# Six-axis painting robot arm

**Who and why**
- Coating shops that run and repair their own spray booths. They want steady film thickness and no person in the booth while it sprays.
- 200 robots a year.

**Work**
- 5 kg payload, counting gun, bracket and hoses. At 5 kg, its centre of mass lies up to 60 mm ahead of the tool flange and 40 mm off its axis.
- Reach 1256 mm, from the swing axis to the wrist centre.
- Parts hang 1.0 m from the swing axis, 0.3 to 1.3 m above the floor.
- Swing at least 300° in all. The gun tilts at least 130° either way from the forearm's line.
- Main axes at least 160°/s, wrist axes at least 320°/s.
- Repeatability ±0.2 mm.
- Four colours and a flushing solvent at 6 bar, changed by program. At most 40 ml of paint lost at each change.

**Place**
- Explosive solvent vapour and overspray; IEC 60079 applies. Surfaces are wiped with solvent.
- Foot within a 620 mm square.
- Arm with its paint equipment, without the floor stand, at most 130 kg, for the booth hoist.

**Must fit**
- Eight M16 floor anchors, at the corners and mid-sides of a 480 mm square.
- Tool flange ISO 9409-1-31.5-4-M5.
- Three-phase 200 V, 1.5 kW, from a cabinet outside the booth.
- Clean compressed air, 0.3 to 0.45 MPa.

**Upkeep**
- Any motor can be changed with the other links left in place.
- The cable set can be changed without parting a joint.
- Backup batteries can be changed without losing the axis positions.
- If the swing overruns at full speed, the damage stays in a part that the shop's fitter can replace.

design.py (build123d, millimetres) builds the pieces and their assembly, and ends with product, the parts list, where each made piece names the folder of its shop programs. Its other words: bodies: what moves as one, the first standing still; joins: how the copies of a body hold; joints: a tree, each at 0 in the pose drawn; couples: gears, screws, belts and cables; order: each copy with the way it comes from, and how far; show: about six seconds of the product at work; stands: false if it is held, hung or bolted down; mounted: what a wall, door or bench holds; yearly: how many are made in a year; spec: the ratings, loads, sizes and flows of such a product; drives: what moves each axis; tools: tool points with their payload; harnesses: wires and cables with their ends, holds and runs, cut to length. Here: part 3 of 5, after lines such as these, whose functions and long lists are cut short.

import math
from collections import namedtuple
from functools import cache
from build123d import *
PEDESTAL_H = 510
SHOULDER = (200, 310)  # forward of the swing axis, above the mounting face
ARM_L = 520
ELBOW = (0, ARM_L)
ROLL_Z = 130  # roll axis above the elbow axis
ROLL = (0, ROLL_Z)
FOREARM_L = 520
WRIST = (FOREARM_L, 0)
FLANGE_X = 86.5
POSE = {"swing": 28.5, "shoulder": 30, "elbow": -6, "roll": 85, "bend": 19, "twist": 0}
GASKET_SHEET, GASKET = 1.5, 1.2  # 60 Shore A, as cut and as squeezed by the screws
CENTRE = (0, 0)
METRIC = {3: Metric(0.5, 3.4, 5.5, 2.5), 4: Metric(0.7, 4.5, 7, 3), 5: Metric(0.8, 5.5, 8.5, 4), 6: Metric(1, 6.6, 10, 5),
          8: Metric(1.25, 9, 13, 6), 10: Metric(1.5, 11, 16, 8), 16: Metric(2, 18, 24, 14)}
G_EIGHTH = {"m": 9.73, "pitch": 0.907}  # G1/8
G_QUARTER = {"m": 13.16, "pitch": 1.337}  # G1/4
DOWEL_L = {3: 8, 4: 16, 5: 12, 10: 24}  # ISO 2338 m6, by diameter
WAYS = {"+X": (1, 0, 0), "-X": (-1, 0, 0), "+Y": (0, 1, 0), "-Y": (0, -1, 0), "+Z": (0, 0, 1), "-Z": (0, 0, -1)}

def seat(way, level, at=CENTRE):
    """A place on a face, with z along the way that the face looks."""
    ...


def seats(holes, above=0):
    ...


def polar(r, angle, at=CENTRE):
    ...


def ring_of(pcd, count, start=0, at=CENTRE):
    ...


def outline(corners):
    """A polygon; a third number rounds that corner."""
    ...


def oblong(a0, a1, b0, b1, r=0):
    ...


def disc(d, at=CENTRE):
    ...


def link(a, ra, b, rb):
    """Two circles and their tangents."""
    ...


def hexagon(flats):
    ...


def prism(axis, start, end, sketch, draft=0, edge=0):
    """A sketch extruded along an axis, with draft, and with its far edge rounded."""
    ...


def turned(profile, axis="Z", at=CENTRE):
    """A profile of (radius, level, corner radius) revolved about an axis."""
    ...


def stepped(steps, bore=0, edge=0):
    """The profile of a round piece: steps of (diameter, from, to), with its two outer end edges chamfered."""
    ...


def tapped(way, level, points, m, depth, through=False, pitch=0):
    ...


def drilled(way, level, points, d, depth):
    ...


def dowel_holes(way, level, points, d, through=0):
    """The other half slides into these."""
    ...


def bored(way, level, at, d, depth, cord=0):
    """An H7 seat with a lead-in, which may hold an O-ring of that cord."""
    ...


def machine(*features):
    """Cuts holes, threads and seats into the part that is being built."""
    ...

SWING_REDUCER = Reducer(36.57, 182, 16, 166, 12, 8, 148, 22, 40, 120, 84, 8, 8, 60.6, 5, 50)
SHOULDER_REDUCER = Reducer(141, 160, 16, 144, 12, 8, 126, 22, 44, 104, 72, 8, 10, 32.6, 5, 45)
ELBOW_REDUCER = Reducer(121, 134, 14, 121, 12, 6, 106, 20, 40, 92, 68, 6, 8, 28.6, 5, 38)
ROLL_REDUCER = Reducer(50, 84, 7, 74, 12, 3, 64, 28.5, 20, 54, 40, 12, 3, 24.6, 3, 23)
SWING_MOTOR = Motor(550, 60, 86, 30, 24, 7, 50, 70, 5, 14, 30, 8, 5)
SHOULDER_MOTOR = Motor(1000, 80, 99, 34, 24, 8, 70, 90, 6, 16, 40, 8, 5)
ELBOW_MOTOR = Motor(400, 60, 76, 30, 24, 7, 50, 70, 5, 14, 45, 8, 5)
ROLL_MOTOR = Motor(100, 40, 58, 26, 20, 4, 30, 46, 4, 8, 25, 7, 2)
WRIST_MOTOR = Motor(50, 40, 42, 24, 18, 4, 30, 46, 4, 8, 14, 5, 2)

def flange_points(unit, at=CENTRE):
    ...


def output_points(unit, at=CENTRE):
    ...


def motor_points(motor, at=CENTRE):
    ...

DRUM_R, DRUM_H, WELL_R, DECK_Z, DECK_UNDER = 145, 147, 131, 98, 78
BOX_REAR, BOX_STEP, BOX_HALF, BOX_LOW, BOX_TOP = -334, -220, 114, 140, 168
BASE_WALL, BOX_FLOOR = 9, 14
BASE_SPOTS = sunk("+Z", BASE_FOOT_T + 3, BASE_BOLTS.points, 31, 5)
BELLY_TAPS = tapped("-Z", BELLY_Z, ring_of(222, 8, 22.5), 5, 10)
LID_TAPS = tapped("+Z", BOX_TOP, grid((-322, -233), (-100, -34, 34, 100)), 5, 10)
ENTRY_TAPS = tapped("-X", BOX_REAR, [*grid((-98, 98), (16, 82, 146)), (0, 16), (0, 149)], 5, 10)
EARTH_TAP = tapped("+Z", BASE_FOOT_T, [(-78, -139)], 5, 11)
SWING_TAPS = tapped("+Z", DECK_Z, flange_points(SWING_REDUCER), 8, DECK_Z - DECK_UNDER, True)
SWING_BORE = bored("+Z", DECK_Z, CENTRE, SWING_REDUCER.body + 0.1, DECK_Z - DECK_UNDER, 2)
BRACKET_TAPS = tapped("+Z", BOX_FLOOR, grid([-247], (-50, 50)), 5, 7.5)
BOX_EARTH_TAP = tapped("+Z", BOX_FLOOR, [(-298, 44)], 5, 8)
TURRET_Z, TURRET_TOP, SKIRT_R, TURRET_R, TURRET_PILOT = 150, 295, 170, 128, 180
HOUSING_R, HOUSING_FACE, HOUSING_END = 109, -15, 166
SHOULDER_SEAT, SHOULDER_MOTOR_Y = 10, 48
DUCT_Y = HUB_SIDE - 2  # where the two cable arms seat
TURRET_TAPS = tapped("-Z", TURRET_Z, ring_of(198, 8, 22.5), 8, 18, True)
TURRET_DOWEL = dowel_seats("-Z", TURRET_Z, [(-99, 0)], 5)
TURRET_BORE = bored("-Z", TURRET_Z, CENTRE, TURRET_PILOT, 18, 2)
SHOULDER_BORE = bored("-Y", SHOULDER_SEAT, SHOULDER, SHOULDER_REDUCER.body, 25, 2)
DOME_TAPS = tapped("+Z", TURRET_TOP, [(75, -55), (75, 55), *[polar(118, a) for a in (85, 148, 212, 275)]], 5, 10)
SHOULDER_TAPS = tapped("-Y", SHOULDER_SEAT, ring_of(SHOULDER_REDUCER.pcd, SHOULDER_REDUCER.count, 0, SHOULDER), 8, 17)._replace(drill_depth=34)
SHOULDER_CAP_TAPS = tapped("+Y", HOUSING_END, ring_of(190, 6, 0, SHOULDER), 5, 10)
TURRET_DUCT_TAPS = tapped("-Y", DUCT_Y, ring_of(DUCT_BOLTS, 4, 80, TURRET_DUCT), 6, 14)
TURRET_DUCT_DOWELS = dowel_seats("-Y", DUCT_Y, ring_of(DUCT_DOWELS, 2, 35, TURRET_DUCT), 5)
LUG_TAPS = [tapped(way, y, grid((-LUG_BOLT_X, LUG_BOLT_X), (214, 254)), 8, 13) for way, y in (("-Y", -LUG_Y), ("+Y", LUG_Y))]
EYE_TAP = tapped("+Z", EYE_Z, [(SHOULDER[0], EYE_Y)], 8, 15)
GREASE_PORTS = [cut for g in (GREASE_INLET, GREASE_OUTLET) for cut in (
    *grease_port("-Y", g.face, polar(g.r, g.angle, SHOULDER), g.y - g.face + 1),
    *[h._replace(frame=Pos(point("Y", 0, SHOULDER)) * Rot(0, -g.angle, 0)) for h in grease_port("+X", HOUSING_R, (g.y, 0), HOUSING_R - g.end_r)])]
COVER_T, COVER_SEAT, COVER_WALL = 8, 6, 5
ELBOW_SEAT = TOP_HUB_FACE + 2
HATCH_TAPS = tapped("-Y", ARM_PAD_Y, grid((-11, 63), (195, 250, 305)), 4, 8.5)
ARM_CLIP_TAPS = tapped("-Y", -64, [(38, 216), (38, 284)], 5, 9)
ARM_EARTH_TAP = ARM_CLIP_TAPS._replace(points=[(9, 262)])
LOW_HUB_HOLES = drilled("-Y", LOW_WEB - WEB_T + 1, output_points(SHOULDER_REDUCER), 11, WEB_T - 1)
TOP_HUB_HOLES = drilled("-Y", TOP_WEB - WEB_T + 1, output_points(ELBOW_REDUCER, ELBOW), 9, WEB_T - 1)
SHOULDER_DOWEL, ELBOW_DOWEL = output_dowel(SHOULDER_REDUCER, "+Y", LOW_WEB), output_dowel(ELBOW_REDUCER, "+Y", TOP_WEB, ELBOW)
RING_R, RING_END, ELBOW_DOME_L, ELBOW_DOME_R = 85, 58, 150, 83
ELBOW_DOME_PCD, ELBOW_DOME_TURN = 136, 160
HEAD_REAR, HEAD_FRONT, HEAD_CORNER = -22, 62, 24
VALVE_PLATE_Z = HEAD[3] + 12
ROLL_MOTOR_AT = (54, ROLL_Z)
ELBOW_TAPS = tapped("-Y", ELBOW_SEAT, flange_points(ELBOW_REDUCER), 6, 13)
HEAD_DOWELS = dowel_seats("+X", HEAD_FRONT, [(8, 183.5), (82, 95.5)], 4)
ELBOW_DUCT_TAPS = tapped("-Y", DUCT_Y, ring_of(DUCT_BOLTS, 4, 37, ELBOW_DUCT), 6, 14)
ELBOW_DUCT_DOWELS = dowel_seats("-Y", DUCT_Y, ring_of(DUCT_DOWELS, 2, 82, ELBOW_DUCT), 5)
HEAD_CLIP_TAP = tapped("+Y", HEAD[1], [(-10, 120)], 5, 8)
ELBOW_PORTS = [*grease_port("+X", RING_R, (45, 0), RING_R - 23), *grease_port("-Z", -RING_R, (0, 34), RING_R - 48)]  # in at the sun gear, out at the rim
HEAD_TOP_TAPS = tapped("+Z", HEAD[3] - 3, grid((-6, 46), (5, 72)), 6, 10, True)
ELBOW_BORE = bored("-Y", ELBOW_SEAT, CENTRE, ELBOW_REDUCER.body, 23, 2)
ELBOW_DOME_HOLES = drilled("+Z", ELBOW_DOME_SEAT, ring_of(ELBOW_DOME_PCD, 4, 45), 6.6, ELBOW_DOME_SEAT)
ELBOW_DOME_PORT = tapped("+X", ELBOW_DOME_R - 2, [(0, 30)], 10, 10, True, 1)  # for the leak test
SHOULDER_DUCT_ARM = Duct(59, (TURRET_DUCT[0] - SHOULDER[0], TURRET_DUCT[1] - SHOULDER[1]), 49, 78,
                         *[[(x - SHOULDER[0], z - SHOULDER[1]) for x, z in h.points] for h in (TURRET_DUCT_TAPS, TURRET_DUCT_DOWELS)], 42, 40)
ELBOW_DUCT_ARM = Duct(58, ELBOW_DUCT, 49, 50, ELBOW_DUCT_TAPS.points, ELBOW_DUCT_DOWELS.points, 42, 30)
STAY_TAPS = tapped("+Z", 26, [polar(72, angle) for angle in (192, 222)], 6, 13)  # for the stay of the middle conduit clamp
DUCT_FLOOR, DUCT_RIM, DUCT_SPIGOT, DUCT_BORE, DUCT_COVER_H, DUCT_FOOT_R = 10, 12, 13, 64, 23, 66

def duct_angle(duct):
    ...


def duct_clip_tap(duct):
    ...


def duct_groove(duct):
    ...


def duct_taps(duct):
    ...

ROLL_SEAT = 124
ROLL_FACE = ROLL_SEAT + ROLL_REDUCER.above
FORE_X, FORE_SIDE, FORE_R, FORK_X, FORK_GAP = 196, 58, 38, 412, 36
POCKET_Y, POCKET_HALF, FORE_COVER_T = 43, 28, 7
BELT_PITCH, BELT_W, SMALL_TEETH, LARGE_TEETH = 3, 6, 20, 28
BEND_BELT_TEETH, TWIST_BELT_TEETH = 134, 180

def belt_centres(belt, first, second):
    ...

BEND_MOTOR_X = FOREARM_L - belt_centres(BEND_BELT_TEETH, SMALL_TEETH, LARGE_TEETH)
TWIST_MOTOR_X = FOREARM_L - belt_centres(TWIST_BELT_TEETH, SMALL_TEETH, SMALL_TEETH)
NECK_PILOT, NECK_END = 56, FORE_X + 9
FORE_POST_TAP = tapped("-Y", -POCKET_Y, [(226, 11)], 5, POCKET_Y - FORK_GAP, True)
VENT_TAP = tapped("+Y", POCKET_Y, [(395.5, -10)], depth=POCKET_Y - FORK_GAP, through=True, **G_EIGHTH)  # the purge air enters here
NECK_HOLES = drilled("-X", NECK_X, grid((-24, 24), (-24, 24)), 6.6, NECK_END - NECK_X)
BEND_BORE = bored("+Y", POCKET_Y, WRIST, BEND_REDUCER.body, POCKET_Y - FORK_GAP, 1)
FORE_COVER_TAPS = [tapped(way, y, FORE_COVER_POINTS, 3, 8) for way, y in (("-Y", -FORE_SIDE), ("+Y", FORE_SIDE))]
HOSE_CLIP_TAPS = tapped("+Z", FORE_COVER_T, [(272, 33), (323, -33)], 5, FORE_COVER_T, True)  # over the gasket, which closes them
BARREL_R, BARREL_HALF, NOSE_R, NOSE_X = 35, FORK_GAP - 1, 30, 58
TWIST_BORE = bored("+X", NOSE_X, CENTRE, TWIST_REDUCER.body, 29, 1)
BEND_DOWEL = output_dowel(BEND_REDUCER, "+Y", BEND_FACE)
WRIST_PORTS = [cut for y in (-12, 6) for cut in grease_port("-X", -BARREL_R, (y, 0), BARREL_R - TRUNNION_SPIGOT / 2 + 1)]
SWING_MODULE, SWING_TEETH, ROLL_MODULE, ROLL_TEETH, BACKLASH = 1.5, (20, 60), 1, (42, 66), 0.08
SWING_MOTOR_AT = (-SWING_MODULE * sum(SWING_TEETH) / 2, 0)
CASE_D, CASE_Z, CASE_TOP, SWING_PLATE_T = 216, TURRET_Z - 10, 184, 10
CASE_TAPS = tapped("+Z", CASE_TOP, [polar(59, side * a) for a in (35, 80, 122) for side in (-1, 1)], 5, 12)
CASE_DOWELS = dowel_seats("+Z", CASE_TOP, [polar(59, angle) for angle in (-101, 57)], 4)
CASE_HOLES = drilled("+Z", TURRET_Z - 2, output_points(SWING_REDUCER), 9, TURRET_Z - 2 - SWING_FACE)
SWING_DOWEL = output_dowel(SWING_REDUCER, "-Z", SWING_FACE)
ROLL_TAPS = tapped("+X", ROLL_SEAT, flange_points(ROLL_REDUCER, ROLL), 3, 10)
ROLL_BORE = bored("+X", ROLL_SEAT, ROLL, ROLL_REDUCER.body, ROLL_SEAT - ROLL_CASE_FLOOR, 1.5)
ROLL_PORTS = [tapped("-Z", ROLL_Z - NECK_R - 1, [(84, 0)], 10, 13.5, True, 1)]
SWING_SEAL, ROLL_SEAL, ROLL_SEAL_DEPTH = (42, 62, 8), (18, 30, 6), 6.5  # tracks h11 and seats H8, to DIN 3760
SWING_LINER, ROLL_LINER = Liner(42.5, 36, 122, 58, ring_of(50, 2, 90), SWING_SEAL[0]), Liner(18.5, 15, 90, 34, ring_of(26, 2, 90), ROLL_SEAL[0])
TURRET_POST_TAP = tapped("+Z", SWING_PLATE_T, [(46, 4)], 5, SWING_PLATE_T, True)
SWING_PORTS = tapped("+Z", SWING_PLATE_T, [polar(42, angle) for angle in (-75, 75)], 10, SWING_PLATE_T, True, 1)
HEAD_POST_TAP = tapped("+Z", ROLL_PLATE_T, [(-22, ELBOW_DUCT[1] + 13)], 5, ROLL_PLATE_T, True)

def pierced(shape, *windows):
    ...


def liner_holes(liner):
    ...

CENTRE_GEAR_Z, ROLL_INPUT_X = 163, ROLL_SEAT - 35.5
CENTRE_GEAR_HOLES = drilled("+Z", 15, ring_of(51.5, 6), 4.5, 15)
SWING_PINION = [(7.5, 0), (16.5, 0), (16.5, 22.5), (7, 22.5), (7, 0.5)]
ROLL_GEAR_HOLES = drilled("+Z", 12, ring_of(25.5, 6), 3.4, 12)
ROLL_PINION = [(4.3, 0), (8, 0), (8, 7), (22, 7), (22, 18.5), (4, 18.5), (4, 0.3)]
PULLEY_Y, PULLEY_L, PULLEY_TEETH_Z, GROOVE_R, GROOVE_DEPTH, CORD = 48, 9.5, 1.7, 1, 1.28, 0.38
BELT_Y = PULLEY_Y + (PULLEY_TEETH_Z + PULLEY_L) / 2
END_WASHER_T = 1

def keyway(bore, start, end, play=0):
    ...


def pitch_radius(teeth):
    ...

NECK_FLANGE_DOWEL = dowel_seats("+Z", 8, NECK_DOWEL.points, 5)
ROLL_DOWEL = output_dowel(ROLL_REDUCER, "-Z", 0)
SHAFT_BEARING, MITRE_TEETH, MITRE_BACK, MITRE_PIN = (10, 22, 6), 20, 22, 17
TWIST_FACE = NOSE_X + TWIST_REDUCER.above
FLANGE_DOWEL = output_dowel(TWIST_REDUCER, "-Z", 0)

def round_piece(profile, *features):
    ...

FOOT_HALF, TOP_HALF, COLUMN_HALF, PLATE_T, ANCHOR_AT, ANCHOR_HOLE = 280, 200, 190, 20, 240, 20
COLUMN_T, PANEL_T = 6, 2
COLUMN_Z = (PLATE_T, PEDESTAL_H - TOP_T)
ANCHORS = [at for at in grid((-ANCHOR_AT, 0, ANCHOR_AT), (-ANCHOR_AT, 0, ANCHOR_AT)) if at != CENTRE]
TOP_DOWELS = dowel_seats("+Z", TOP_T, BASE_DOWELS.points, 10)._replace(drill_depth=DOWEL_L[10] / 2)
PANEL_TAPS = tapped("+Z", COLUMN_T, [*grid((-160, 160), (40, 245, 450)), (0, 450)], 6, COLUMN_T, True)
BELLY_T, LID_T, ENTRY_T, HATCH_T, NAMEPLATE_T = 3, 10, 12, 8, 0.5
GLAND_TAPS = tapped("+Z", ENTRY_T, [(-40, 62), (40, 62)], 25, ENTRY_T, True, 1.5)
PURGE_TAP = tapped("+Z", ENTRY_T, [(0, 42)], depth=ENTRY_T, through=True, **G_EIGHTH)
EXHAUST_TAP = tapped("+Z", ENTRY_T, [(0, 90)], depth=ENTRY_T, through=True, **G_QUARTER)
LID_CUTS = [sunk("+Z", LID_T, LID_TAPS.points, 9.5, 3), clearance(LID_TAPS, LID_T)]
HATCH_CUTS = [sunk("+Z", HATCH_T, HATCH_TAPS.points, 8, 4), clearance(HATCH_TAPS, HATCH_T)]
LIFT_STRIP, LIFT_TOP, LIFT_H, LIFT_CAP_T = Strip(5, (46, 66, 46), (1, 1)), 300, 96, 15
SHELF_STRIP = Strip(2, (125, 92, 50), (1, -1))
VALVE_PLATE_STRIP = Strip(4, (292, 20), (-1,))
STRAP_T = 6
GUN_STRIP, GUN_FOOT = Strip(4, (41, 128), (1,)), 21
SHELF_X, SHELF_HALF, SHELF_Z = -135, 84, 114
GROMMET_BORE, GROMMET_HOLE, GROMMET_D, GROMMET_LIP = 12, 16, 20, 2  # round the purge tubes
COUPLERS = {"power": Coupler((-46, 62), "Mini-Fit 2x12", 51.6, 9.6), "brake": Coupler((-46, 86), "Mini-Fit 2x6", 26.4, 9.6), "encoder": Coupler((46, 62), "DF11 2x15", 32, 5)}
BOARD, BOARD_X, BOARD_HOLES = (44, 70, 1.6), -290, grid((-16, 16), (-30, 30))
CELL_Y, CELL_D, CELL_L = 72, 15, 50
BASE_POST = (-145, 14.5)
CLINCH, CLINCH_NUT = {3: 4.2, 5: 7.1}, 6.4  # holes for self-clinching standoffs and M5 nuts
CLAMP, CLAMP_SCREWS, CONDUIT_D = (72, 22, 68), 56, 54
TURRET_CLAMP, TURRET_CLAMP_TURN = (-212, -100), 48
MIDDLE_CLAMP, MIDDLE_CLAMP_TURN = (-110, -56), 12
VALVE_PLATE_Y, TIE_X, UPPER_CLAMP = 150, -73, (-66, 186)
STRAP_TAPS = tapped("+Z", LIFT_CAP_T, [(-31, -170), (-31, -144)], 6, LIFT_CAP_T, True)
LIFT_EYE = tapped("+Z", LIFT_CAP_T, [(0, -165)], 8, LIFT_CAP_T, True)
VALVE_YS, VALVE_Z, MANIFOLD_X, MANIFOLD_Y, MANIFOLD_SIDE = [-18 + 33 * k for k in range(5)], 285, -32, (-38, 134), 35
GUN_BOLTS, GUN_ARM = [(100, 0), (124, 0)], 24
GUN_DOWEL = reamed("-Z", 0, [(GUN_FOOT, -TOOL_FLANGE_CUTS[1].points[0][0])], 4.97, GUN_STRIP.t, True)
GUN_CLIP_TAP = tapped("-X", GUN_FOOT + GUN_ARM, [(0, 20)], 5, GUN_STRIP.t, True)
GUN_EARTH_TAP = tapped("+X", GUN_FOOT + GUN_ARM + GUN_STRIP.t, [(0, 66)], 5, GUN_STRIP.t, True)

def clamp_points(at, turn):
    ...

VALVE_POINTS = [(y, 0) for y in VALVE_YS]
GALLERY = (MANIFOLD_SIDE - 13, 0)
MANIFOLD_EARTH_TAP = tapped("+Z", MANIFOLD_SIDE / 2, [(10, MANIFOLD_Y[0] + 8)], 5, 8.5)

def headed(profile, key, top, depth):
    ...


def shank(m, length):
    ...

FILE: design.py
@cache
def post(m, length, thread):
    """A hexagon standoff, with its stud under z = 0."""
    with BuildPart() as body:
        add(prism("Z", 0, length, hexagon({5: 8, 6: 10}[m])))
        machine(drilled("+Z", length, [CENTRE], m, 2 * m))
        add(turned([*shank(m, thread), (0, 0)]))
    return body.part


@cache
def clinch_standoff(m, length):
    return turned(stepped([(CLINCH[m], 0, length)], m))


@cache
def clinch_nut():
    return turned(stepped([(CLINCH_NUT, -0.9, 0), (8.7, 0, 2)], 5))


@cache
def pin(d, length):
    return turned(stepped([(d, 0, length)], edge=0.1 * d))


@cache
def diamond_pin(d):
    """A round shank, a relief, and a head with four flats that bears only on two lands, toward +y and -y."""
    length, head, land, relief = DOWEL_L[d], d - 0.01, 0.3 * d, 0.5
    crest = math.sqrt(head ** 2 - land ** 2) / 2
    with BuildPart() as body:
        add(turned(stepped([(d, 0, length / 2), (0.7 * d, length / 2, length / 2 + relief), (head, length / 2 + relief, length)], edge=0.1 * d)))
        for side in (-1, 1):
            flats = [(land / 2, -crest), (0.4 * d - 0.1, 0), (land / 2, crest), (land / 2, d), (d, d), (d, -d), (land / 2, -d)]
            add(prism("Z", length / 2, length, outline([(side * x, y) for x, y in flats])), mode=Mode.SUBTRACT)
    return body.part


@cache
def stud(m, length):
    return turned(stepped([(m, -length, 0)], edge=0.6))


def parallel_key(width, length):
    with BuildPart() as key:
        with BuildSketch():
            SlotOverall(length, width)
        extrude(amount=width)
        chamfer(key.edges().group_by(Axis.Z)[0] + key.edges().group_by(Axis.Z)[-1], 0.2)
    return key.part


@cache
def taper_plug(d, length=8, key=5):
    return headed([*shank(d, length), (0, 0)], key, 0, length / 2)


@cache
def eye_bolt():
    """DIN 580 M8."""
    with BuildPart() as bolt:
        add(turned([*shank(8, 13), (10, 0), (10, 3), (6, 7), (0, 7)]))
        with Locations((0, 0, 19)):
            Torus(14, 4, rotation=(90, 0, 0))
    return bolt.part


def clip_arm(d):
    return d / 2 + 7


def clip_rise(d):
    return d / 2 + 2.3


CLIP_LEGS = 1.8


@cache
def p_clip(d):
    """A rubber-lined clip, closed, with its screw hole at the origin; the bundle runs along y."""
    with BuildPart() as clip:
        add(prism("Y", -6, 6, disc(2 * clip_rise(d) - 0.2, (-clip_arm(d), clip_rise(d)))))
        add(prism("Z", 0, CLIP_LEGS, outline([(-clip_arm(d), -6), (6, -6, 4.8), (6, 6, 4.8), (-clip_arm(d), 6)])))
        machine(drilled("+Y", 6, [(-clip_arm(d), clip_rise(d))], d, 12), drilled("+Z", CLIP_LEGS, [CENTRE], 5.3, CLIP_LEGS))
    return clip.part


@cache
def bearing_ring(size, outer):
    bore, d, wide = size
    section = (d - bore) / 2
    return turned(stepped([(d, 0, wide)], bore + 0.7 * section, 0.3) if outer else stepped([(bore + 0.63 * section, 0, wide)], bore))


@cache
def lip_seal(size):
    """At its fitted size: the free case is 0.3 larger, and the free lip 1 smaller"""
    r, case, wide = size[0] / 2, size[1] / 2, size[2]
    return turned([(r + 0.8, 0), (case, 0), (case, wide), (case - 1.5, wide), (case - 1.5, 1.5), (r + 2.4, 1.5), (r + 2, 0.8 * wide), (r, 0.8 * wide), (r, 0.6 * wide)])


def o_ring(gland):
    """At its free size."""
    with BuildPart() as ring:
        Torus((round(gland.d) + gland.cord) / 2, gland.cord / 2)
    return ring.part


# Glands, fittings and valves come with their own sealing rings, which are not drawn
GLAND_H, SUPPLY_D = 27, {"Power": 17, "Encoder": 12}


@cache
def cable_gland(cable):
    with BuildPart() as gland:
        add(turned([(0, -8), (12.5, -8), (12.5, 12), (14, 12), (14, GLAND_H, 5), (0, GLAND_H)]))
        for z0, z1 in ((0, 6.5), (11, 21)):
            add(prism("Z", z0, z1, hexagon(29)))
        machine(drilled("+Z", GLAND_H, [CENTRE], SUPPLY_D[cable], GLAND_H + 8))
    return gland.part


FITTING_H, ELBOW_AXIS, ELBOW_REACH = 19, 15, 24


@cache
def tube_fitting(tube):
    """Straight, G1/8."""
    with BuildPart() as fitting:
        add(turned(stepped([(G_EIGHTH["m"], -5.5, 0), (tube + 5, 0, FITTING_H - 2), (tube + 3, FITTING_H - 2, FITTING_H)])))
        add(prism("Z", 0, 5, hexagon(13)))
        machine(drilled("+Z", FITTING_H, [CENTRE], max(tube - 1.5, 2), FITTING_H + 6))
    return fitting.part


PURGE_TUBE, PURGE_HOSE, EXHAUST_HOSE = (3, 2), (8, 5), (12, 9)  # outside and bore
EXHAUST_H, EXHAUST_THREAD, EXHAUST_BORE = 26, 7, 7.5
PURGE_OUTLETS = drilled("+Z", FITTING_H, ring_of(9, 4, 45), PURGE_TUBE[1], 14)


def exhaust_fitting():
    """Straight, G1/4."""
    with BuildPart() as fitting:
        add(turned(stepped([(G_QUARTER["m"], -EXHAUST_THREAD, 0), (20, 0, EXHAUST_H - 2), (17, EXHAUST_H - 2, EXHAUST_H)])))
        add(prism("Z", 0, 6, hexagon(21)))
        machine(drilled("+Z", EXHAUST_H, [CENTRE], EXHAUST_BORE, EXHAUST_H + EXHAUST_THREAD))
    return fitting.part


def grommet():
    t = SHELF_STRIP.t
    return turned(stepped([(GROMMET_D, -GROMMET_LIP, 0), (GROMMET_HOLE, 0, t), (GROMMET_D, t, t + GROMMET_LIP)], GROMMET_BORE, edge=1))


def purge_distributor():
    """G1/8, with four push-in outlets."""
    with BuildPart() as fitting:
        add(turned([(3, -5.5), (G_EIGHTH["m"] / 2, -5.5), (G_EIGHTH["m"] / 2, 0), (8, 0), (8, FITTING_H), (0, FITTING_H), (0, 6), (6, 6), (6, 2), (3, 2)]))
        add(prism("Z", 0, 5, pierced(hexagon(17), disc(14))))
        machine(PURGE_OUTLETS)
    return fitting.part


@cache
def tube_elbow(tube):
    """G1/8, with a union nut; the tube enters from +x."""
    with BuildPart() as elbow:
        add(turned([(0, -6), (G_EIGHTH["m"] / 2, -6), (G_EIGHTH["m"] / 2, 0), (6.2, 0), (6.2, ELBOW_AXIS + 7, 3), (0, ELBOW_AXIS + 7)]))
        add(prism("Z", 0, 7, hexagon(13)))
        add(prism("X", 0, ELBOW_REACH, disc(tube + 2, (0, ELBOW_AXIS))))
        add(prism("X", 11, ELBOW_REACH - 1, Pos(0, ELBOW_AXIS) * hexagon(tube + 6)))
        machine(drilled("+X", ELBOW_REACH, [(0, ELBOW_AXIS)], tube - 2, ELBOW_REACH), drilled("-Z", -6, [CENTRE], 5, ELBOW_AXIS + 8))
    return elbow.part


VALVE_H = 44


@cache
def colour_valve():
    """A spring-closed needle valve with its pilot port on the cap."""
    with BuildPart() as valve:
        add(turned([(0, -19), (2.2, -19), (2.2, -6), (7, -6), (7, 0), (10, 0), (10, 8), (13, 8), (13, 34, 2), (5, 34), (5, VALVE_H), (1.2, VALVE_H), (1.2, 30), (0, 30)]))
        add(prism("Z", 0, 8, hexagon(22)))
    return valve.part


GUN_BODY, GUN_HALF = (88, 138), 16
GUN_PORTS = [("+Y", GUN_HALF, (128, -7)), ("-Z", -GUN_HALF, (96, 8.5)), ("-Z", -GUN_HALF, (128, -8.5)), ("+Y", GUN_HALF, (96, 10))]  # paint, atomising, fan and trigger air
GUN_TAPS = [tapped("+Z", GUN_ARM, GUN_BOLTS, 5, 8.5), *[tapped(way, level, [at], depth=7, **G_EIGHTH) for way, level, at in GUN_PORTS]]


def spray_gun():
    """Drawn from the tool flange, spraying along +x."""
    x0, x1 = GUN_BODY
    with BuildPart() as gun:
        add(prism("X", x0, x1, oblong(-GUN_HALF, GUN_HALF, -GUN_HALF, GUN_ARM, 2)))
        add(turned([(0, x0 - 36), (7, x0 - 36, 1), (7, x0 - 26), (4, x0 - 26), (4, x0 - 20), (14, x0 - 20, 3), (14, x1 + 6), (16, x1 + 6, 1), (16, x1 + 19, 2), (11, x1 + 19),
                    (10, x1 + 26), (2.5, x1 + 27), (1.2, x1 + 30), (0, x1 + 30)], "X"))
        for side in (-1, 1):  # horns of the air cap
            add(prism("Z", -3.5, 3.5, outline([(x1 + 18, side * 5), (x1 + 27, side * 5), (x1 + 36, side * 9), (x1 + 36, side * 12), (x1 + 18, side * 13)])))
        machine(*[taps._replace(drill_depth=0) for taps in GUN_TAPS])
    return gun.part


CLAMP_TAPS = tapped("-Z", 0, clamp_points(CENTRE, 0), 5, 11, True)


@cache
def conduit_clamp():
    """It stands on z = 0 on two M5 inserts; the conduit runs along y."""
    w, thick, h = CLAMP
    with BuildPart() as clamp:
        add(prism("Y", -thick / 2, thick / 2, outline([(-w / 2, 0), (w / 2, 0), (w / 2, h, 6), (-w / 2, h, 6)])))
        for side in (-1, 1):  # hinge and latch of the lid
            add(prism("Y", -6, 6, disc(8, (side * (w / 2 - 1), h / 2))))
        machine(drilled("+Y", thick / 2, [(0, h / 2)], CONDUIT_D, thick), CLAMP_TAPS)
    return clamp.part


COUPLER_L = 24


def coupler_taps(width):
    return tapped("+Z", 6, [(side * (width / 2 + 7), 0) for side in (-1, 1)], 3, 6, True)


@cache
def coupler(kind):
    """A socket on each side of a bracket; its flange seats on z = 0."""
    width, half = kind.w, kind.h / 2
    with BuildPart() as body:
        add(prism("Z", -COUPLER_L / 2, COUPLER_L / 2, oblong(-width / 2 - 2, width / 2 + 2, -half - 2, half + 2)))
        add(prism("Z", 0, 6, oblong(-width / 2 - 11, width / 2 + 11, -8, 8, 3)))
        for side in (-1, 1):
            add(prism("Z", side * 2.5, side * COUPLER_L / 2, oblong(-width / 2 - 0.2, width / 2 + 0.2, -half - 0.2, half + 0.2)), mode=Mode.SUBTRACT)
        machine(coupler_taps(width))
    return body.part


# ---------------------------------------------------------------- motors, reducers, belts and mitre gears
def motor_sockets(motor):
    """Mouths of the power and the encoder socket, which look toward the motor's tail, and their plugs' sizes."""
    x, z = motor.side / 2 + 7, motor.stator - 16
    return [((x, -9, z), (13.8, 9.6) if motor.side > 40 else (9.9, 6.9)), ((x, 9, z), (11, 6.5))]


def motor_section(motor):
    """Square, with its corners cut back for the flange screws."""
    half = motor.side / 2
    flat = (motor.pcd / 2 - METRIC[motor.m].head / 2 - 0.5) * math.sqrt(2) - half
    return outline([(half, -flat), (half, flat), (flat, half), (-flat, half), (-half, flat), (-half, -flat), (-flat, -half), (flat, -half)])


@cache
def motor_stator(motor):
    half = motor.side / 2
    with BuildPart() as case:
        add(prism("Z", 0, motor.flange, oblong(-half, half, -half, half, 3)))
        add(prism("Z", 0, motor.stator, motor_section(motor)))
        add(turned(stepped([(motor.pilot - 0.03, -2.5, 1)], edge=0.3)))
        add(prism("Z", motor.stator - 30, motor.stator - 16, oblong(half - 1, half + 14, -5, 5)))
        for (x, y, z), (w, h) in motor_sockets(motor):
            add(prism("Z", z - 14, z, oblong(x - h / 2 - 1.5, x + h / 2 + 1.5, y - w / 2 - 1.5, y + w / 2 + 1.5)))
            add(prism("Z", z - 9.5, z, oblong(x - h / 2 - 0.2, x + h / 2 + 0.2, y - w / 2 - 0.2, y + w / 2 + 0.2)), mode=Mode.SUBTRACT)
        add(turned(stepped([(motor.shaft + 2.1, -3, 8), (0.55 * motor.side, 8, motor.stator - 8), (motor.shaft + 2.1, motor.stator - 8, motor.stator)])), mode=Mode.SUBTRACT)
        machine(drilled("+Z", motor.flange, motor_points(motor), METRIC[motor.m].clear, motor.flange))
    return case.part


def shaft_tap(motor):
    return tapped("-Z", -motor.shaft_l, [CENTRE], 3 if motor.shaft < 10 else 5, 12, True)


@cache
def motor_rotor(motor):
    tail = motor.stator + motor.brake + 8
    with BuildPart() as rotor:
        add(turned(stepped([(motor.shaft - 0.02, -motor.shaft_l, -motor.collar), (motor.shaft + 2, -motor.collar, 8.2), (0.55 * motor.side - 1, 8.2, motor.stator - 8.2), (motor.shaft + 2, motor.stator - 8.2, tail)], edge=0.3)))
        add(keyway(motor.shaft, 1 - motor.shaft_l, -1 - motor.collar, 0.01))
        machine(shaft_tap(motor))
    return rotor.part


@cache
def motor_brake(motor):
    return prism("Z", motor.stator, motor.stator + motor.brake, pierced(motor_section(motor), disc(motor.shaft + 2.4)))


def purge_port(motor):
    """The three large motors are ordered with a push-in port on the encoder's cap; the air leaves by a vent on its other side."""
    return drilled("+X", motor.side / 2 + 3, [(0, motor.stator + motor.brake + 14)], PURGE_TUBE[1], motor.side + 3)


@cache
def motor_encoder(motor):
    z, r = motor.stator + motor.brake, 0.46 * motor.side
    with BuildPart() as cap:
        add(turned([(motor.shaft / 2 + 1.3, z), (r, z), (r, z + motor.encoder, 3), (0, z + motor.encoder), (0, z + 9), (motor.shaft / 2 + 1.3, z + 9)]))
        if motor.side > ROLL_MOTOR.side:
            port = purge_port(motor)
            add(prism("X", r - 2, port.level, disc(7, port.points[0])))
            machine(port)
    return cap.part


def reducer_case(unit, *features):
    with BuildPart() as case:
        add(turned(stepped([(unit.body - 0.03, -unit.below, unit.above - 4)], edge=0.5)))
        add(turned(stepped([(unit.od, 0, unit.thick)], edge=0.3)))
        machine(drilled("+Z", unit.above, [CENTRE], unit.out + 0.2, unit.above - 3), drilled("+Z", 3, [CENTRE], unit.hole - 0.4, unit.below + 3),
                drilled("+Z", unit.thick, flange_points(unit), METRIC[unit.m].clear, unit.thick), *features)
    return case.part


def output_taps(unit):
    return tapped("+Z", unit.above, output_points(unit), unit.out_m, 2 * unit.out_m + 1, True)


def output_pin_hole(unit):
    return dowel_holes("+Z", unit.above, [(unit.dowel_x, 0)], unit.dowel)


def reducer_output(unit, *features, hollow=False):
    with BuildPart() as output:
        add(turned(stepped([(unit.out - 0.03, 3.2, unit.above)], edge=0.4)))
        machine(drilled("-Z", 0, [CENTRE], unit.hole, unit.above if hollow else 8), output_taps(unit), output_pin_hole(unit), *features)
    return output.part


SWING_INPUT_TAPS = tapped("+Z", CENTRE_GEAR_Z - DECK_Z, CENTRE_GEAR_HOLES.points, 4, 8, True)
ROLL_INPUT_TAPS = tapped("-Z", ROLL_INPUT_X - ROLL_SEAT, ROLL_GEAR_HOLES.points, 3, 5, True)
BEND_INPUT_TAP = tapped("-Z", -9, [CENTRE], 3, 9, True)
SWING_SEAL_SEAT = bored("-Z", -SWING_REDUCER.below, CENTRE, *SWING_SEAL[1:])  # the swing reducer is ordered with this seat under its input shaft
SUN_END = 7.8
SUN_SCREW_HOLE, SUN_SCREW_ROOM = drilled("+Z", SUN_END, [CENTRE], METRIC[5].clear, 10), drilled("-Z", SUN_END, [CENTRE], 12, 6.5)  # in the sun gear, and for the head in the output


def swing_input():
    return round_piece(stepped([(59.95, SWING_SEAL_SEAT.level + SWING_SEAL_SEAT.depth + 1, SWING_INPUT_TAPS.level)], 43, 0.4), SWING_INPUT_TAPS)


def sun_gear(unit, motor, flange):
    """The cycloidal reducer's input, which comes loose with it. It is keyed to the motor whose flange lies at that level, and a screw in the shaft's end draws it against the collar."""
    foot, floor = flange + motor.collar, flange + motor.shaft_l + 0.5
    with BuildPart() as sun:
        add(turned(stepped([(unit.hole - 0.6, foot, SUN_END)], edge=0.5)))
        add(keyway(motor.shaft, flange, floor), mode=Mode.SUBTRACT)
        machine(drilled("-Z", foot, [CENTRE], motor.shaft, floor - foot), SUN_SCREW_HOLE)
    return sun.part


def roll_input():
    neck = -ROLL_REDUCER.below - 0.3
    return round_piece(stepped([(31.98, ROLL_INPUT_TAPS.level, neck), (24, neck, ROLL_REDUCER.above - 1)], 19, 0.3), ROLL_INPUT_TAPS)


def bend_input():
    with BuildPart() as shaft:
        add(turned(stepped([(7.98, -9, 0), (12, 0, 7.8)], edge=0.3)))
        add(keyway(8, -8, -1, 0.01))
        machine(BEND_INPUT_TAP)
    return shaft.part


def twist_input():
    return round_piece(stepped([(7.98, 10 - NOSE_X, MITRE_BACK - NOSE_X), (12, MITRE_BACK - NOSE_X, 7.8)], edge=0.3), drilled("+X", 4, [(0, MITRE_PIN - NOSE_X)], 2, 8))

@cache
def mitre_gear():
    """Module 1, with the apex of its pitch cone at the origin and a tooth on +x."""
    r, k, toe = MITRE_TEETH / 2, math.sqrt(0.5), 0.7
    flank = [(-1.5, 0.95), (-0.6, 0.86), (0, 0.71), (0.5, 0.52), (1, 0.27)]  # height over the pitch cone, half thickness
    heel = [(r + k * h, w, r - k * h) for h, w in flank] + [(r + k * h, -w, r - k * h) for h, w in flank[::-1]]
    tooth = Solid.make_loft([Wire.make_polygon([Vector(p) * f for p in heel]) for f in (toe + 0.005, 0.995)], ruled=True)
    root = (r - 1.25 * k, r + 1.25 * k)
    with BuildPart() as gear:
        add(turned([(4, toe * 2 * r - 5.5), (5.5, toe * 2 * r - 5.5), (toe * root[0], toe * root[1]), root, (8, 12), (8, MITRE_BACK - 1), (6.5, MITRE_BACK - 1), (6.5, MITRE_BACK), (4, MITRE_BACK)]))
        machine(drilled("+X", 8, [(0, MITRE_PIN)], 2, 16))
        with PolarLocations(0, MITRE_TEETH):
            add(tooth)
    return gear.part


def belt_run(teeth, driven):
    """Radii, centre distance and slant of the runs; the motor's pulley is at the origin."""
    r1, r2, centres = pitch_radius(SMALL_TEETH), pitch_radius(driven), belt_centres(teeth, SMALL_TEETH, driven)
    return r1, r2, centres, math.asin((r1 - r2) / centres)


def belt_phases(teeth, driven):
    """Angles at which a tooth of the belt lies on the motor's pulley and on the driven one."""
    r1, r2, centres, a = belt_run(teeth, driven)
    return [math.degrees(math.pi / 2 - a - s / r) for s, r in ((BELT_PITCH / 2, r1), (BELT_PITCH / 2 - centres * math.cos(a), r2))]


def timing_belt(teeth, driven):
    r1, r2, centres, a = belt_run(teeth, driven)
    run, wrap, back = centres * math.cos(a), r2 * (math.pi - 2 * a), 0.8

    def at(s, h):
        if s < run:
            return (r1 + h) * math.sin(a) + s * math.cos(a), (r1 + h) * math.cos(a) - s * math.sin(a)
        if s < run + wrap:
            return polar(r2 + h, math.degrees(math.pi / 2 - a - (s - run) / r2), (centres, 0))
        if s < 2 * run + wrap:
            x, y = at(max(2 * run + wrap - s - 1e-9, 0), h)
            return x, -y
        return polar(r1 + h, math.degrees(a - math.pi / 2 - (s - 2 * run - wrap) / r1))
    tooth = [(-0.97, 0), (-0.9, 0.6), (-0.4, 1.14), (0.4, 1.14), (0.9, 0.6), (0.97, 0)]
    inside = Wire.make_polygon([at((k + 0.5) * BELT_PITCH + u, -CORD - depth) for k in range(teeth) for u, depth in tooth])
    with BuildPart() as belt:
        extrude(Face(link(CENTRE, r1 + back, (centres, 0), r2 + back).face().outer_wire(), [inside]), amount=BELT_W, dir=(0, 0, 1), clean=False)
    return belt.part


FLOOR = Location()
BASE = Pos(0, 0, PEDESTAL_H)
TURRET = BASE * Rot(0, 0, POSE["swing"])
ARM = TURRET * Pos(SHOULDER[0], 0, SHOULDER[1]) * Rot(0, POSE["shoulder"], 0)
UPPER = ARM * Pos(0, 0, ARM_L) * Rot(0, POSE["elbow"], 0)
FOREARM = UPPER * Pos(0, 0, ROLL_Z) * Rot(POSE["roll"], 0, 0)
HAND = FOREARM * Pos(FOREARM_L, 0, 0) * Rot(0, POSE["bend"], 0)
TOOL = HAND * Rot(POSE["twist"], 0, 0)


def lift(height):
    return Pos(0, 0, height)


def spin(angle):
    return Rot(0, 0, angle)


def laid(origin, along, normal):
    """A bent bracket's first leg."""
    return Plane(origin, x_dir=WAYS[along], z_dir=WAYS[normal]).location


def on(frame, holes, above=0):
    return [frame * place for place in seats(holes, above)]


# ---------------------------------------------------------------- places of the drives
SWING_UNIT, SWING_OUTPUT = BASE * lift(DECK_Z), TURRET * lift(DECK_Z)
CENTRE_GEAR_AT = TURRET * lift(CENTRE_GEAR_Z)
SWING_PLATE = TURRET * lift(CASE_TOP)
SHOULDER_UNIT, SHOULDER_OUTPUT = TURRET * seat("-Y", SHOULDER_SEAT, SHOULDER), ARM * seat("-Y", SHOULDER_SEAT)
ELBOW_UNIT, ELBOW_OUTPUT = UPPER * seat("-Y", ELBOW_SEAT), ARM * seat("-Y", ELBOW_SEAT, ELBOW)
ROLL_UNIT, ROLL_OUTPUT = UPPER * seat("+X", ROLL_SEAT, ROLL), FOREARM * seat("+X", ROLL_SEAT)
ROLL_PLATE, ROLL_GEAR_AT = UPPER * seat("+X", HEAD_FRONT), UPPER * seat("-X", ROLL_INPUT_X, ROLL)
SWING_LINER_AT, ROLL_LINER_AT = SWING_PLATE * lift(SWING_PLATE_T), ROLL_PLATE * seat("-Z", 0, ROLL)
NECK_AT = FOREARM * seat("+X", ROLL_FACE)
BEND_UNIT, BEND_OUTPUT = FOREARM * seat("-Y", PULLEY_Y, WRIST), HAND * seat("-Y", PULLEY_Y)
TRUNNION_AT = HAND * seat("-Y", 0)
TWIST_UNIT, TWIST_OUTPUT, FLANGE_AT = HAND * seat("+X", NOSE_X), TOOL * seat("+X", NOSE_X), TOOL * seat("+X", TWIST_FACE)
BEND_PLATE, TWIST_PLATE = FOREARM * seat("+Y", POCKET_Y, (BEND_MOTOR_X, 0)), FOREARM * seat("-Y", -POCKET_Y, (TWIST_MOTOR_X, 0))
# Each wheel is turned so that its teeth fall into those of its mate or belt.
BEND_PHASES, TWIST_PHASES = belt_phases(BEND_BELT_TEETH, LARGE_TEETH), belt_phases(TWIST_BELT_TEETH, SMALL_TEETH)
MITRE_PHASE = 180 / MITRE_TEETH - TWIST_PHASES[1] - POSE["bend"]
TWIST_SHAFT_AT, MITRE_AT = FOREARM * seat("-Y", 0, WRIST) * spin(TWIST_PHASES[1]), HAND * seat("+X", 0) * spin(MITRE_PHASE)
LARGE_PULLEY_AT = FOREARM * seat("+Y", PULLEY_Y, WRIST) * spin(BEND_PHASES[1])
SMALL_PULLEYS = [BEND_PLATE * lift(WRIST_MOTOR.collar) * spin(BEND_PHASES[0]), TWIST_PLATE * lift(WRIST_MOTOR.collar) * spin(TWIST_PHASES[0]), TWIST_SHAFT_AT * lift(PULLEY_Y)]
BELT_LIFT = BELT_Y - BELT_W / 2 - POCKET_Y
SHAFT_BEARINGS = [TRUNNION_AT * lift(z) for z in (MITRE_BACK, PULLEY_Y - SHAFT_BEARING[2])]
SWING_PINION_L, ROLL_PINION_L = SWING_PINION[2][1], ROLL_PINION[4][1]
SWING_PINION_AT = SWING_PLATE * seat("+Z", SWING_PLATE_T - SWING_MOTOR.collar - SWING_PINION_L, SWING_MOTOR_AT) * spin(180 / SWING_TEETH[0])
ROLL_PINION_AT = ROLL_PLATE * seat("+Z", ROLL_MOTOR.collar, ROLL_MOTOR_AT) * spin(180 / ROLL_TEETH[0])
SMALL_END_WASHERS = [place * lift(PULLEY_L) for place in SMALL_PULLEYS]
ROLL_WASHER_AT, ROLL_WASHER = ROLL_PINION_AT * lift(ROLL_PINION_L), (4.3, 12, END_WASHER_T)  # small enough to come out through ROLL_ACCESS
# A motor's flange, and the turns of its sockets and of its key
Mount = namedtuple("Mount", "motor flange sockets key")
MOUNTS = {"Swing": [Mount(SWING_MOTOR, SWING_PLATE * seat("+Z", SWING_PLATE_T, SWING_MOTOR_AT), 90, 180 / SWING_TEETH[0])],
          "Shoulder": [Mount(SHOULDER_MOTOR, TURRET * seat("+Y", SHOULDER_MOTOR_Y, SHOULDER), 180, 0)],
          "Elbow": [Mount(ELBOW_MOTOR, UPPER * seat("+Y", RING_END), -90, 0)],
          "Roll": [Mount(ROLL_MOTOR, UPPER * seat("-X", HEAD_FRONT, ROLL_MOTOR_AT), -90, -180 / ROLL_TEETH[0])],
          "Wrist": [Mount(WRIST_MOTOR, BEND_PLATE * seat("-Z", 0), 0, -BEND_PHASES[0]), Mount(WRIST_MOTOR, TWIST_PLATE * seat("-Z", 0), 180, -TWIST_PHASES[0])]}

# ---------------------------------------------------------------- places of covers, clips and paint equipment
SIDES = [spin(0), spin(180)]
ANCHOR_SEATS, ANCHOR_L, M16_WASHER = [Pos(x, y, PLATE_T) for x, y in ANCHORS], 65, (17, 30, 3)
SIDE_WALLS = [side * seat("-Y", COLUMN_T - COLUMN_HALF) for side in SIDES]
ENTRY_X = BOX_REAR - GASKET - ENTRY_T
WALL_X = SHELF_X - SHELF_STRIP.legs[0] - 2 * SHELF_STRIP.t
COUPLER_AT = {name: BASE * seat("-X", WALL_X, kind.at) for name, kind in COUPLERS.items()}
SHELF_UNDER, BOARD_POST_L, BASE_POST_L = SHELF_Z - SHELF_STRIP.t, 8, 25
BOARD_AT = BASE * Pos(BOARD_X, 0, SHELF_UNDER + BOARD_POST_L)
CELL_CLIPS = [BASE * Pos(BOARD_X, side * (CELL_Y - clip_arm(CELL_D)), SHELF_Z) * spin(-90 * side) for side in (-1, 1)]
CELLS = [BASE * seat("+X", BOARD_X - 22, (side * CELL_Y, SHELF_Z + clip_rise(CELL_D))) for side in (-1, 1)]
RING_TERMINAL_T, PINION_WASHER, NECK_WASHER, EARTH_WASHER = 0.8, (5.3, 20, 1.2), (6.4, 12, 1.6), (5.3, 10, 0.6)
NECK_SEATS = [FOREARM * seat("+X", NECK_END, at) for at in NECK_HOLES.points]
HUB_WASHER = (10.5, 20, 2)
MANIFOLD_AT = UPPER * Pos(MANIFOLD_X, 0, VALVE_Z)
GUN_AT = TOOL * Pos(FLANGE_X, 0, 0)
GUN_BRACKET_AT = GUN_AT * laid((0, 0, -GUN_FOOT), "+Z", "+X")
EARTH_SEATS = [*on(BASE, EARTH_TAP), *on(BASE, BOX_EARTH_TAP), *on(ARM, ARM_EARTH_TAP), *on(MANIFOLD_AT, MANIFOLD_EARTH_TAP), *on(GUN_BRACKET_AT, GUN_EARTH_TAP)]
EARTH_RINGS = [place * lift(EARTH_WASHER[2]) for place in EARTH_SEATS]
SHOULDER_DUCT_AT, ELBOW_DUCT_AT = TURRET * seat("-Y", DUCT_Y, SHOULDER), UPPER * seat("-Y", DUCT_Y)
O_RINGS = {"Base O-ring": (BASE, SWING_BORE), "Turret O-ring": (TURRET, TURRET_BORE), "Shoulder O-ring": (TURRET, SHOULDER_BORE), "Elbow O-ring": (UPPER, ELBOW_BORE),
           "Roll O-ring": (UPPER, ROLL_BORE), "Bend O-ring": (FOREARM, BEND_BORE), "Twist O-ring": (HAND, TWIST_BORE),
           "Shoulder cable O-ring": (SHOULDER_DUCT_AT, duct_groove(SHOULDER_DUCT_ARM)), "Elbow cable O-ring": (ELBOW_DUCT_AT, duct_groove(ELBOW_DUCT_ARM))}
SHOULDER_CAP_AT = TURRET * seat("+Y", HOUSING_END + GASKET, SHOULDER)
ELBOW_DOME_AT = UPPER * seat("+Y", RING_END + GASKET) * spin(-ELBOW_DOME_TURN)
FORE_SIDES = [FOREARM * seat(taps.way, taps.level) for taps in FORE_COVER_TAPS]
# The clips of the inner harness from the base outward: foot of the post, its length, and the clip's bore; the harness runs along y
Clip = namedtuple("Clip", "foot post d")
CLIPS = {"base": Clip(BASE * seat("+Z", BOX_FLOOR, BASE_POST) * spin(90), BASE_POST_L, 15),
         "turret": Clip(on(SWING_PLATE, TURRET_POST_TAP)[0] * spin(60), 50, 15),
         "shoulder": Clip(on(SHOULDER_DUCT_AT, duct_clip_tap(SHOULDER_DUCT_ARM))[0] * spin(duct_angle(SHOULDER_DUCT_ARM) - 90), 0, 12),
         "arm low": Clip(on(ARM, ARM_CLIP_TAPS)[0], 0, 12),
         "arm high": Clip(on(ARM, ARM_CLIP_TAPS)[1], 0, 12),
         "elbow": Clip(on(ELBOW_DUCT_AT, duct_clip_tap(ELBOW_DUCT_ARM))[0] * spin(duct_angle(ELBOW_DUCT_ARM) - 90), 0, 12),
         "head": Clip(ROLL_PLATE * seat("-Z", 0, HEAD_POST_TAP.points[0]) * spin(-90), 50, 12),
         "forearm": Clip(FOREARM * seat("+Y", -FORK_GAP, FORE_POST_TAP.points[0]) * spin(-90), 30, 8)}
CLIP_AT = {name: clip.foot * lift(clip.post) for name, clip in CLIPS.items()}
# The clips of the gun's hoses
HOSE_D, HOSE_POST_AT = 16, on(UPPER, HEAD_CLIP_TAP)[0]
HOSE_CLIPS = [HOSE_POST_AT * lift(30) * spin(-90), *[place * spin(turn) for place, turn in zip(on(FORE_SIDES[0], HOSE_CLIP_TAPS, GASKET), (17, -90))],
              on(GUN_BRACKET_AT, GUN_CLIP_TAP)[0] * spin(90)]
LIFT_CAPS = [TURRET * side * lift(LIFT_TOP) for side in SIDES]
EYE_BOLTS = [on(cap, LIFT_EYE)[0] for cap in LIFT_CAPS] + on(TURRET, EYE_TAP)
UPPER_CLAMP_Y = VALVE_PLATE_Y - VALVE_PLATE_STRIP.legs[0] - 2 * VALVE_PLATE_STRIP.t
STAY_AT = ELBOW_DUCT_AT * lift(STAY_TAPS.level)
CLAMPS = [LIFT_CAPS[0] * seat("+Z", LIFT_CAP_T + STRAP_T, TURRET_CLAMP) * spin(TURRET_CLAMP_TURN),
          STAY_AT * seat("+Z", STRAP_T, MIDDLE_CLAMP) * spin(MIDDLE_CLAMP_TURN), UPPER * seat("-Y", UPPER_CLAMP_Y, UPPER_CLAMP)]
VALVE_POST_L = VALVE_PLATE_Z - HEAD_TOP_TAPS.level
POSTS = {"Clip post 30": (5, 30, 6), "Clip post 50": (5, 50, 6), "Valve plate post": (6, VALVE_POST_L, 8)}
PAINT_ELBOWS = [MANIFOLD_AT * seat("-X", 0, at) * spin(-90) for at in VALVE_POINTS]
VALVES = [MANIFOLD_AT * seat("+X", MANIFOLD_SIDE, at) for at in VALVE_POINTS]
PAINT_OUTLET = MANIFOLD_AT * seat("-Y", MANIFOLD_Y[0], GALLERY)
PURGE_AT, EXHAUST_AT = [BASE * seat("-X", ENTRY_X, tap.points[0]) for tap in (PURGE_TAP, EXHAUST_TAP)]
DISTRIBUTOR_AT, VENT_AT = BASE * seat("+X", ENTRY_X + ENTRY_T, PURGE_TAP.points[0]), FOREARM * seat("-Y", FORK_GAP, VENT_TAP.points[0])
GLANDS = {cable: BASE * seat("-X", ENTRY_X, at) for cable, at in zip(SUPPLY_D, GLAND_TAPS.points)}
GUN_ELBOWS = [GUN_AT * seat(*port) * spin(180) for port in GUN_PORTS]

# ---------------------------------------------------------------- dowels and plugs, by the place that they serve
Insert = namedtuple("Insert", "use piece place")


def dowels(use, frame, holes):
    return [Insert(use, f"Dowel {holes.d:.0f}", place) for place in on(frame, holes, -holes.depth)]


def diamond(use, frame, holes, centre=CENTRE):
    """The pin that clocks a piece about its pilot or dowel: its lands lie across the line to that centre, so their distance may scatter."""
    place = seats(holes, -holes.depth)[-1]
    line = (place.inverse() * seat(holes.way, holes.level, centre)).position
    return Insert(use, f"Diamond pin {holes.d:.0f}", frame * place * spin(math.degrees(math.atan2(line.Y, line.X))))


def pin_pair(use, frame, holes):
    """A round dowel in the first seat, a diamond pin in the second."""
    return [*dowels(use, frame, holes._replace(points=holes.points[:1])), diamond(use, frame, holes, holes.points[0])]


def plugs(use, frame, *cuts):
    return [Insert(use, "Screw plug", place) for h in cuts if h.kind == "tap" for place in on(frame, h)]


INSERTS = [*pin_pair("pedestal", lift(COLUMN_Z[1]), TOP_DOWELS), *dowels("turret", TURRET, TURRET_DOWEL), *pin_pair("swing plate", TURRET, CASE_DOWELS),
           *pin_pair("shoulder cable arm", TURRET, TURRET_DUCT_DOWELS), *pin_pair("elbow cable arm", UPPER, ELBOW_DUCT_DOWELS), *pin_pair("head", UPPER, HEAD_DOWELS),
           diamond("neck", NECK_AT, NECK_FLANGE_DOWEL), *dowels("gun bracket", GUN_BRACKET_AT, GUN_DOWEL._replace(depth=7)),
           diamond("swing", TURRET, SWING_DOWEL), diamond("shoulder", ARM, SHOULDER_DOWEL), diamond("elbow", ARM, ELBOW_DOWEL, ELBOW),
           diamond("roll", NECK_AT, ROLL_DOWEL), diamond("bend", HAND, BEND_DOWEL), diamond("twist", FLANGE_AT, FLANGE_DOWEL),
           *plugs("swing grease", SWING_PLATE, SWING_PORTS), *plugs("shoulder grease", TURRET, *GREASE_PORTS), *plugs("elbow grease", UPPER, *ELBOW_PORTS),
           *plugs("roll grease", UPPER, *ROLL_PORTS), *plugs("wrist grease", HAND, *WRIST_PORTS), *plugs("leak test", ELBOW_DOME_AT, ELBOW_DOME_PORT)]


def inserts(piece):
    return [insert.place for insert in INSERTS if insert.piece == piece]


# ---------------------------------------------------------------- screws: thread, length, and where their heads bear
# Socket screws are class 12.9. All screws but those for earth, and all posts and plugs, go in with a thread compound that locks them, and seals
# them where their holes pass a purged wall: at the swing, shoulder and bend reducers, the swing gear case, the neck and the valve plate's posts
Screws = namedtuple("Screws", "m length places button", defaults=(False,))


def motor_screws(mount, length):
    return Screws(mount.motor.m, length, [mount.flange * Pos(*at, mount.motor.flange) for at in motor_points(mount.motor)])


SCREWS = {
    "Panel screw": Screws(6, 8, [place for wall in SIDE_WALLS for place in on(wall, PANEL_TAPS, PANEL_T)], True),
    "Base bolt": Screws(16, 40, on(BASE, BASE_SPOTS, M16_WASHER[2] - BASE_SPOTS.depth)),
    "Belly screw": Screws(5, 12, on(BASE, BELLY_TAPS, GASKET + BELLY_T), True),
    "Lid screw": Screws(5, 16, on(BASE, LID_TAPS, GASKET + LID_T - LID_CUTS[0].depth)),
    "Entry plate screw": Screws(5, 20, on(BASE, ENTRY_TAPS, GASKET + ENTRY_T)),
    "Earth screw": Screws(5, 10, [place * lift(RING_TERMINAL_T) for place in EARTH_RINGS[:2]]),
    "Bonding screw": Screws(5, 8, [place * lift(RING_TERMINAL_T) for place in EARTH_RINGS[2:]]),
    "Connector bracket screw": Screws(5, 8, on(BASE, BRACKET_TAPS, SHELF_STRIP.t)),
    "Coupler screw": Screws(3, 8, [COUPLER_AT[name] * seat("-Z", -SHELF_STRIP.t, at) for name, kind in COUPLERS.items() for at in coupler_taps(kind.w).points]),
    "Board screw": Screws(3, 8, [BOARD_AT * Pos(*at, BOARD[2]) for at in BOARD_HOLES]),
    "Cell clip screw": Screws(5, 8, [place * lift(CLIP_LEGS) for place in CELL_CLIPS]),
    "Harness clip screw": Screws(5, 8, [place * lift(CLIP_LEGS) for place in CLIP_AT.values()]),
    "Swing reducer screw": Screws(8, 35, on(BASE, SWING_TAPS, SWING_REDUCER.thick)),
    "Gear case screw": Screws(8, 25, on(TURRET, TURRET_TAPS, TURRET_Z - CASE_Z)),
    "Swing output screw": Screws(8, 25, on(TURRET, CASE_HOLES)),
    "Centre gear screw": Screws(4, 20, on(CENTRE_GEAR_AT, CENTRE_GEAR_HOLES)),
    "Swing plate screw": Screws(5, 20, on(TURRET, CASE_TAPS, SWING_PLATE_T)),
    "Liner screw": Screws(3, 8, on(SWING_LINER_AT, liner_holes(SWING_LINER)) + on(ROLL_LINER_AT, liner_holes(ROLL_LINER))),
    "Swing motor screw": motor_screws(MOUNTS["Swing"][0], 16),
    "Pinion screw": Screws(5, 10, [SWING_PINION_AT * seat("-Z", -PINION_WASHER[2])]),
    "Swing dome screw": Screws(5, 14, on(TURRET, DOME_TAPS, GASKET + COVER_SEAT)),
    "Shoulder reducer screw": Screws(8, 30, on(TURRET, SHOULDER_TAPS, SHOULDER_REDUCER.thick)),
    "Sun gear screw": Screws(5, 16, on(SHOULDER_UNIT, SUN_SCREW_HOLE) + on(ELBOW_UNIT, SUN_SCREW_HOLE)),
    "Shoulder motor screw": motor_screws(MOUNTS["Shoulder"][0], 20),
    "Shoulder cap screw": Screws(5, 14, on(TURRET, SHOULDER_CAP_TAPS, GASKET + COVER_SEAT)),
    "Shoulder cable arm screw": Screws(6, 20, on(TURRET, TURRET_DUCT_TAPS, DUCT_FLOOR - 2)),
    "Shoulder cable cover screw": Screws(4, 14, on(SHOULDER_DUCT_AT, duct_taps(SHOULDER_DUCT_ARM), GASKET + COVER_SEAT)),
    "Lifting bracket screw": Screws(8, 16, [place for taps in LUG_TAPS for place in on(TURRET, taps, LIFT_STRIP.t)]),
    "Strap screw": Screws(6, 16, on(LIFT_CAPS[0], STRAP_TAPS, STRAP_T)),
    "Shoulder output screw": Screws(10, 30, on(ARM, LOW_HUB_HOLES, HUB_WASHER[2])),
    "Elbow output screw": Screws(8, 25, on(ARM, TOP_HUB_HOLES)),
    "Hatch screw": Screws(4, 12, on(ARM, HATCH_TAPS, GASKET + HATCH_T - HATCH_CUTS[0].depth)),
    "Elbow reducer screw": Screws(6, 25, on(UPPER, ELBOW_TAPS, ELBOW_REDUCER.thick)),
    "Elbow motor screw": motor_screws(MOUNTS["Elbow"][0], 16),
    "Elbow dome screw": Screws(6, 80, on(ELBOW_DOME_AT, ELBOW_DOME_HOLES)),
    "Elbow cable arm screw": Screws(6, 20, on(UPPER, ELBOW_DUCT_TAPS, DUCT_FLOOR - 2)),
    "Elbow cable cover screw": Screws(4, 14, on(ELBOW_DUCT_AT, duct_taps(ELBOW_DUCT_ARM), GASKET + COVER_SEAT)),
    "Roll motor screw": motor_screws(MOUNTS["Roll"][0], 8),
    "Roll gear screw": Screws(3, 16, on(ROLL_GEAR_AT, ROLL_GEAR_HOLES)),
    "Roll reducer screw": Screws(3, 16, on(UPPER, ROLL_TAPS, ROLL_REDUCER.thick)),
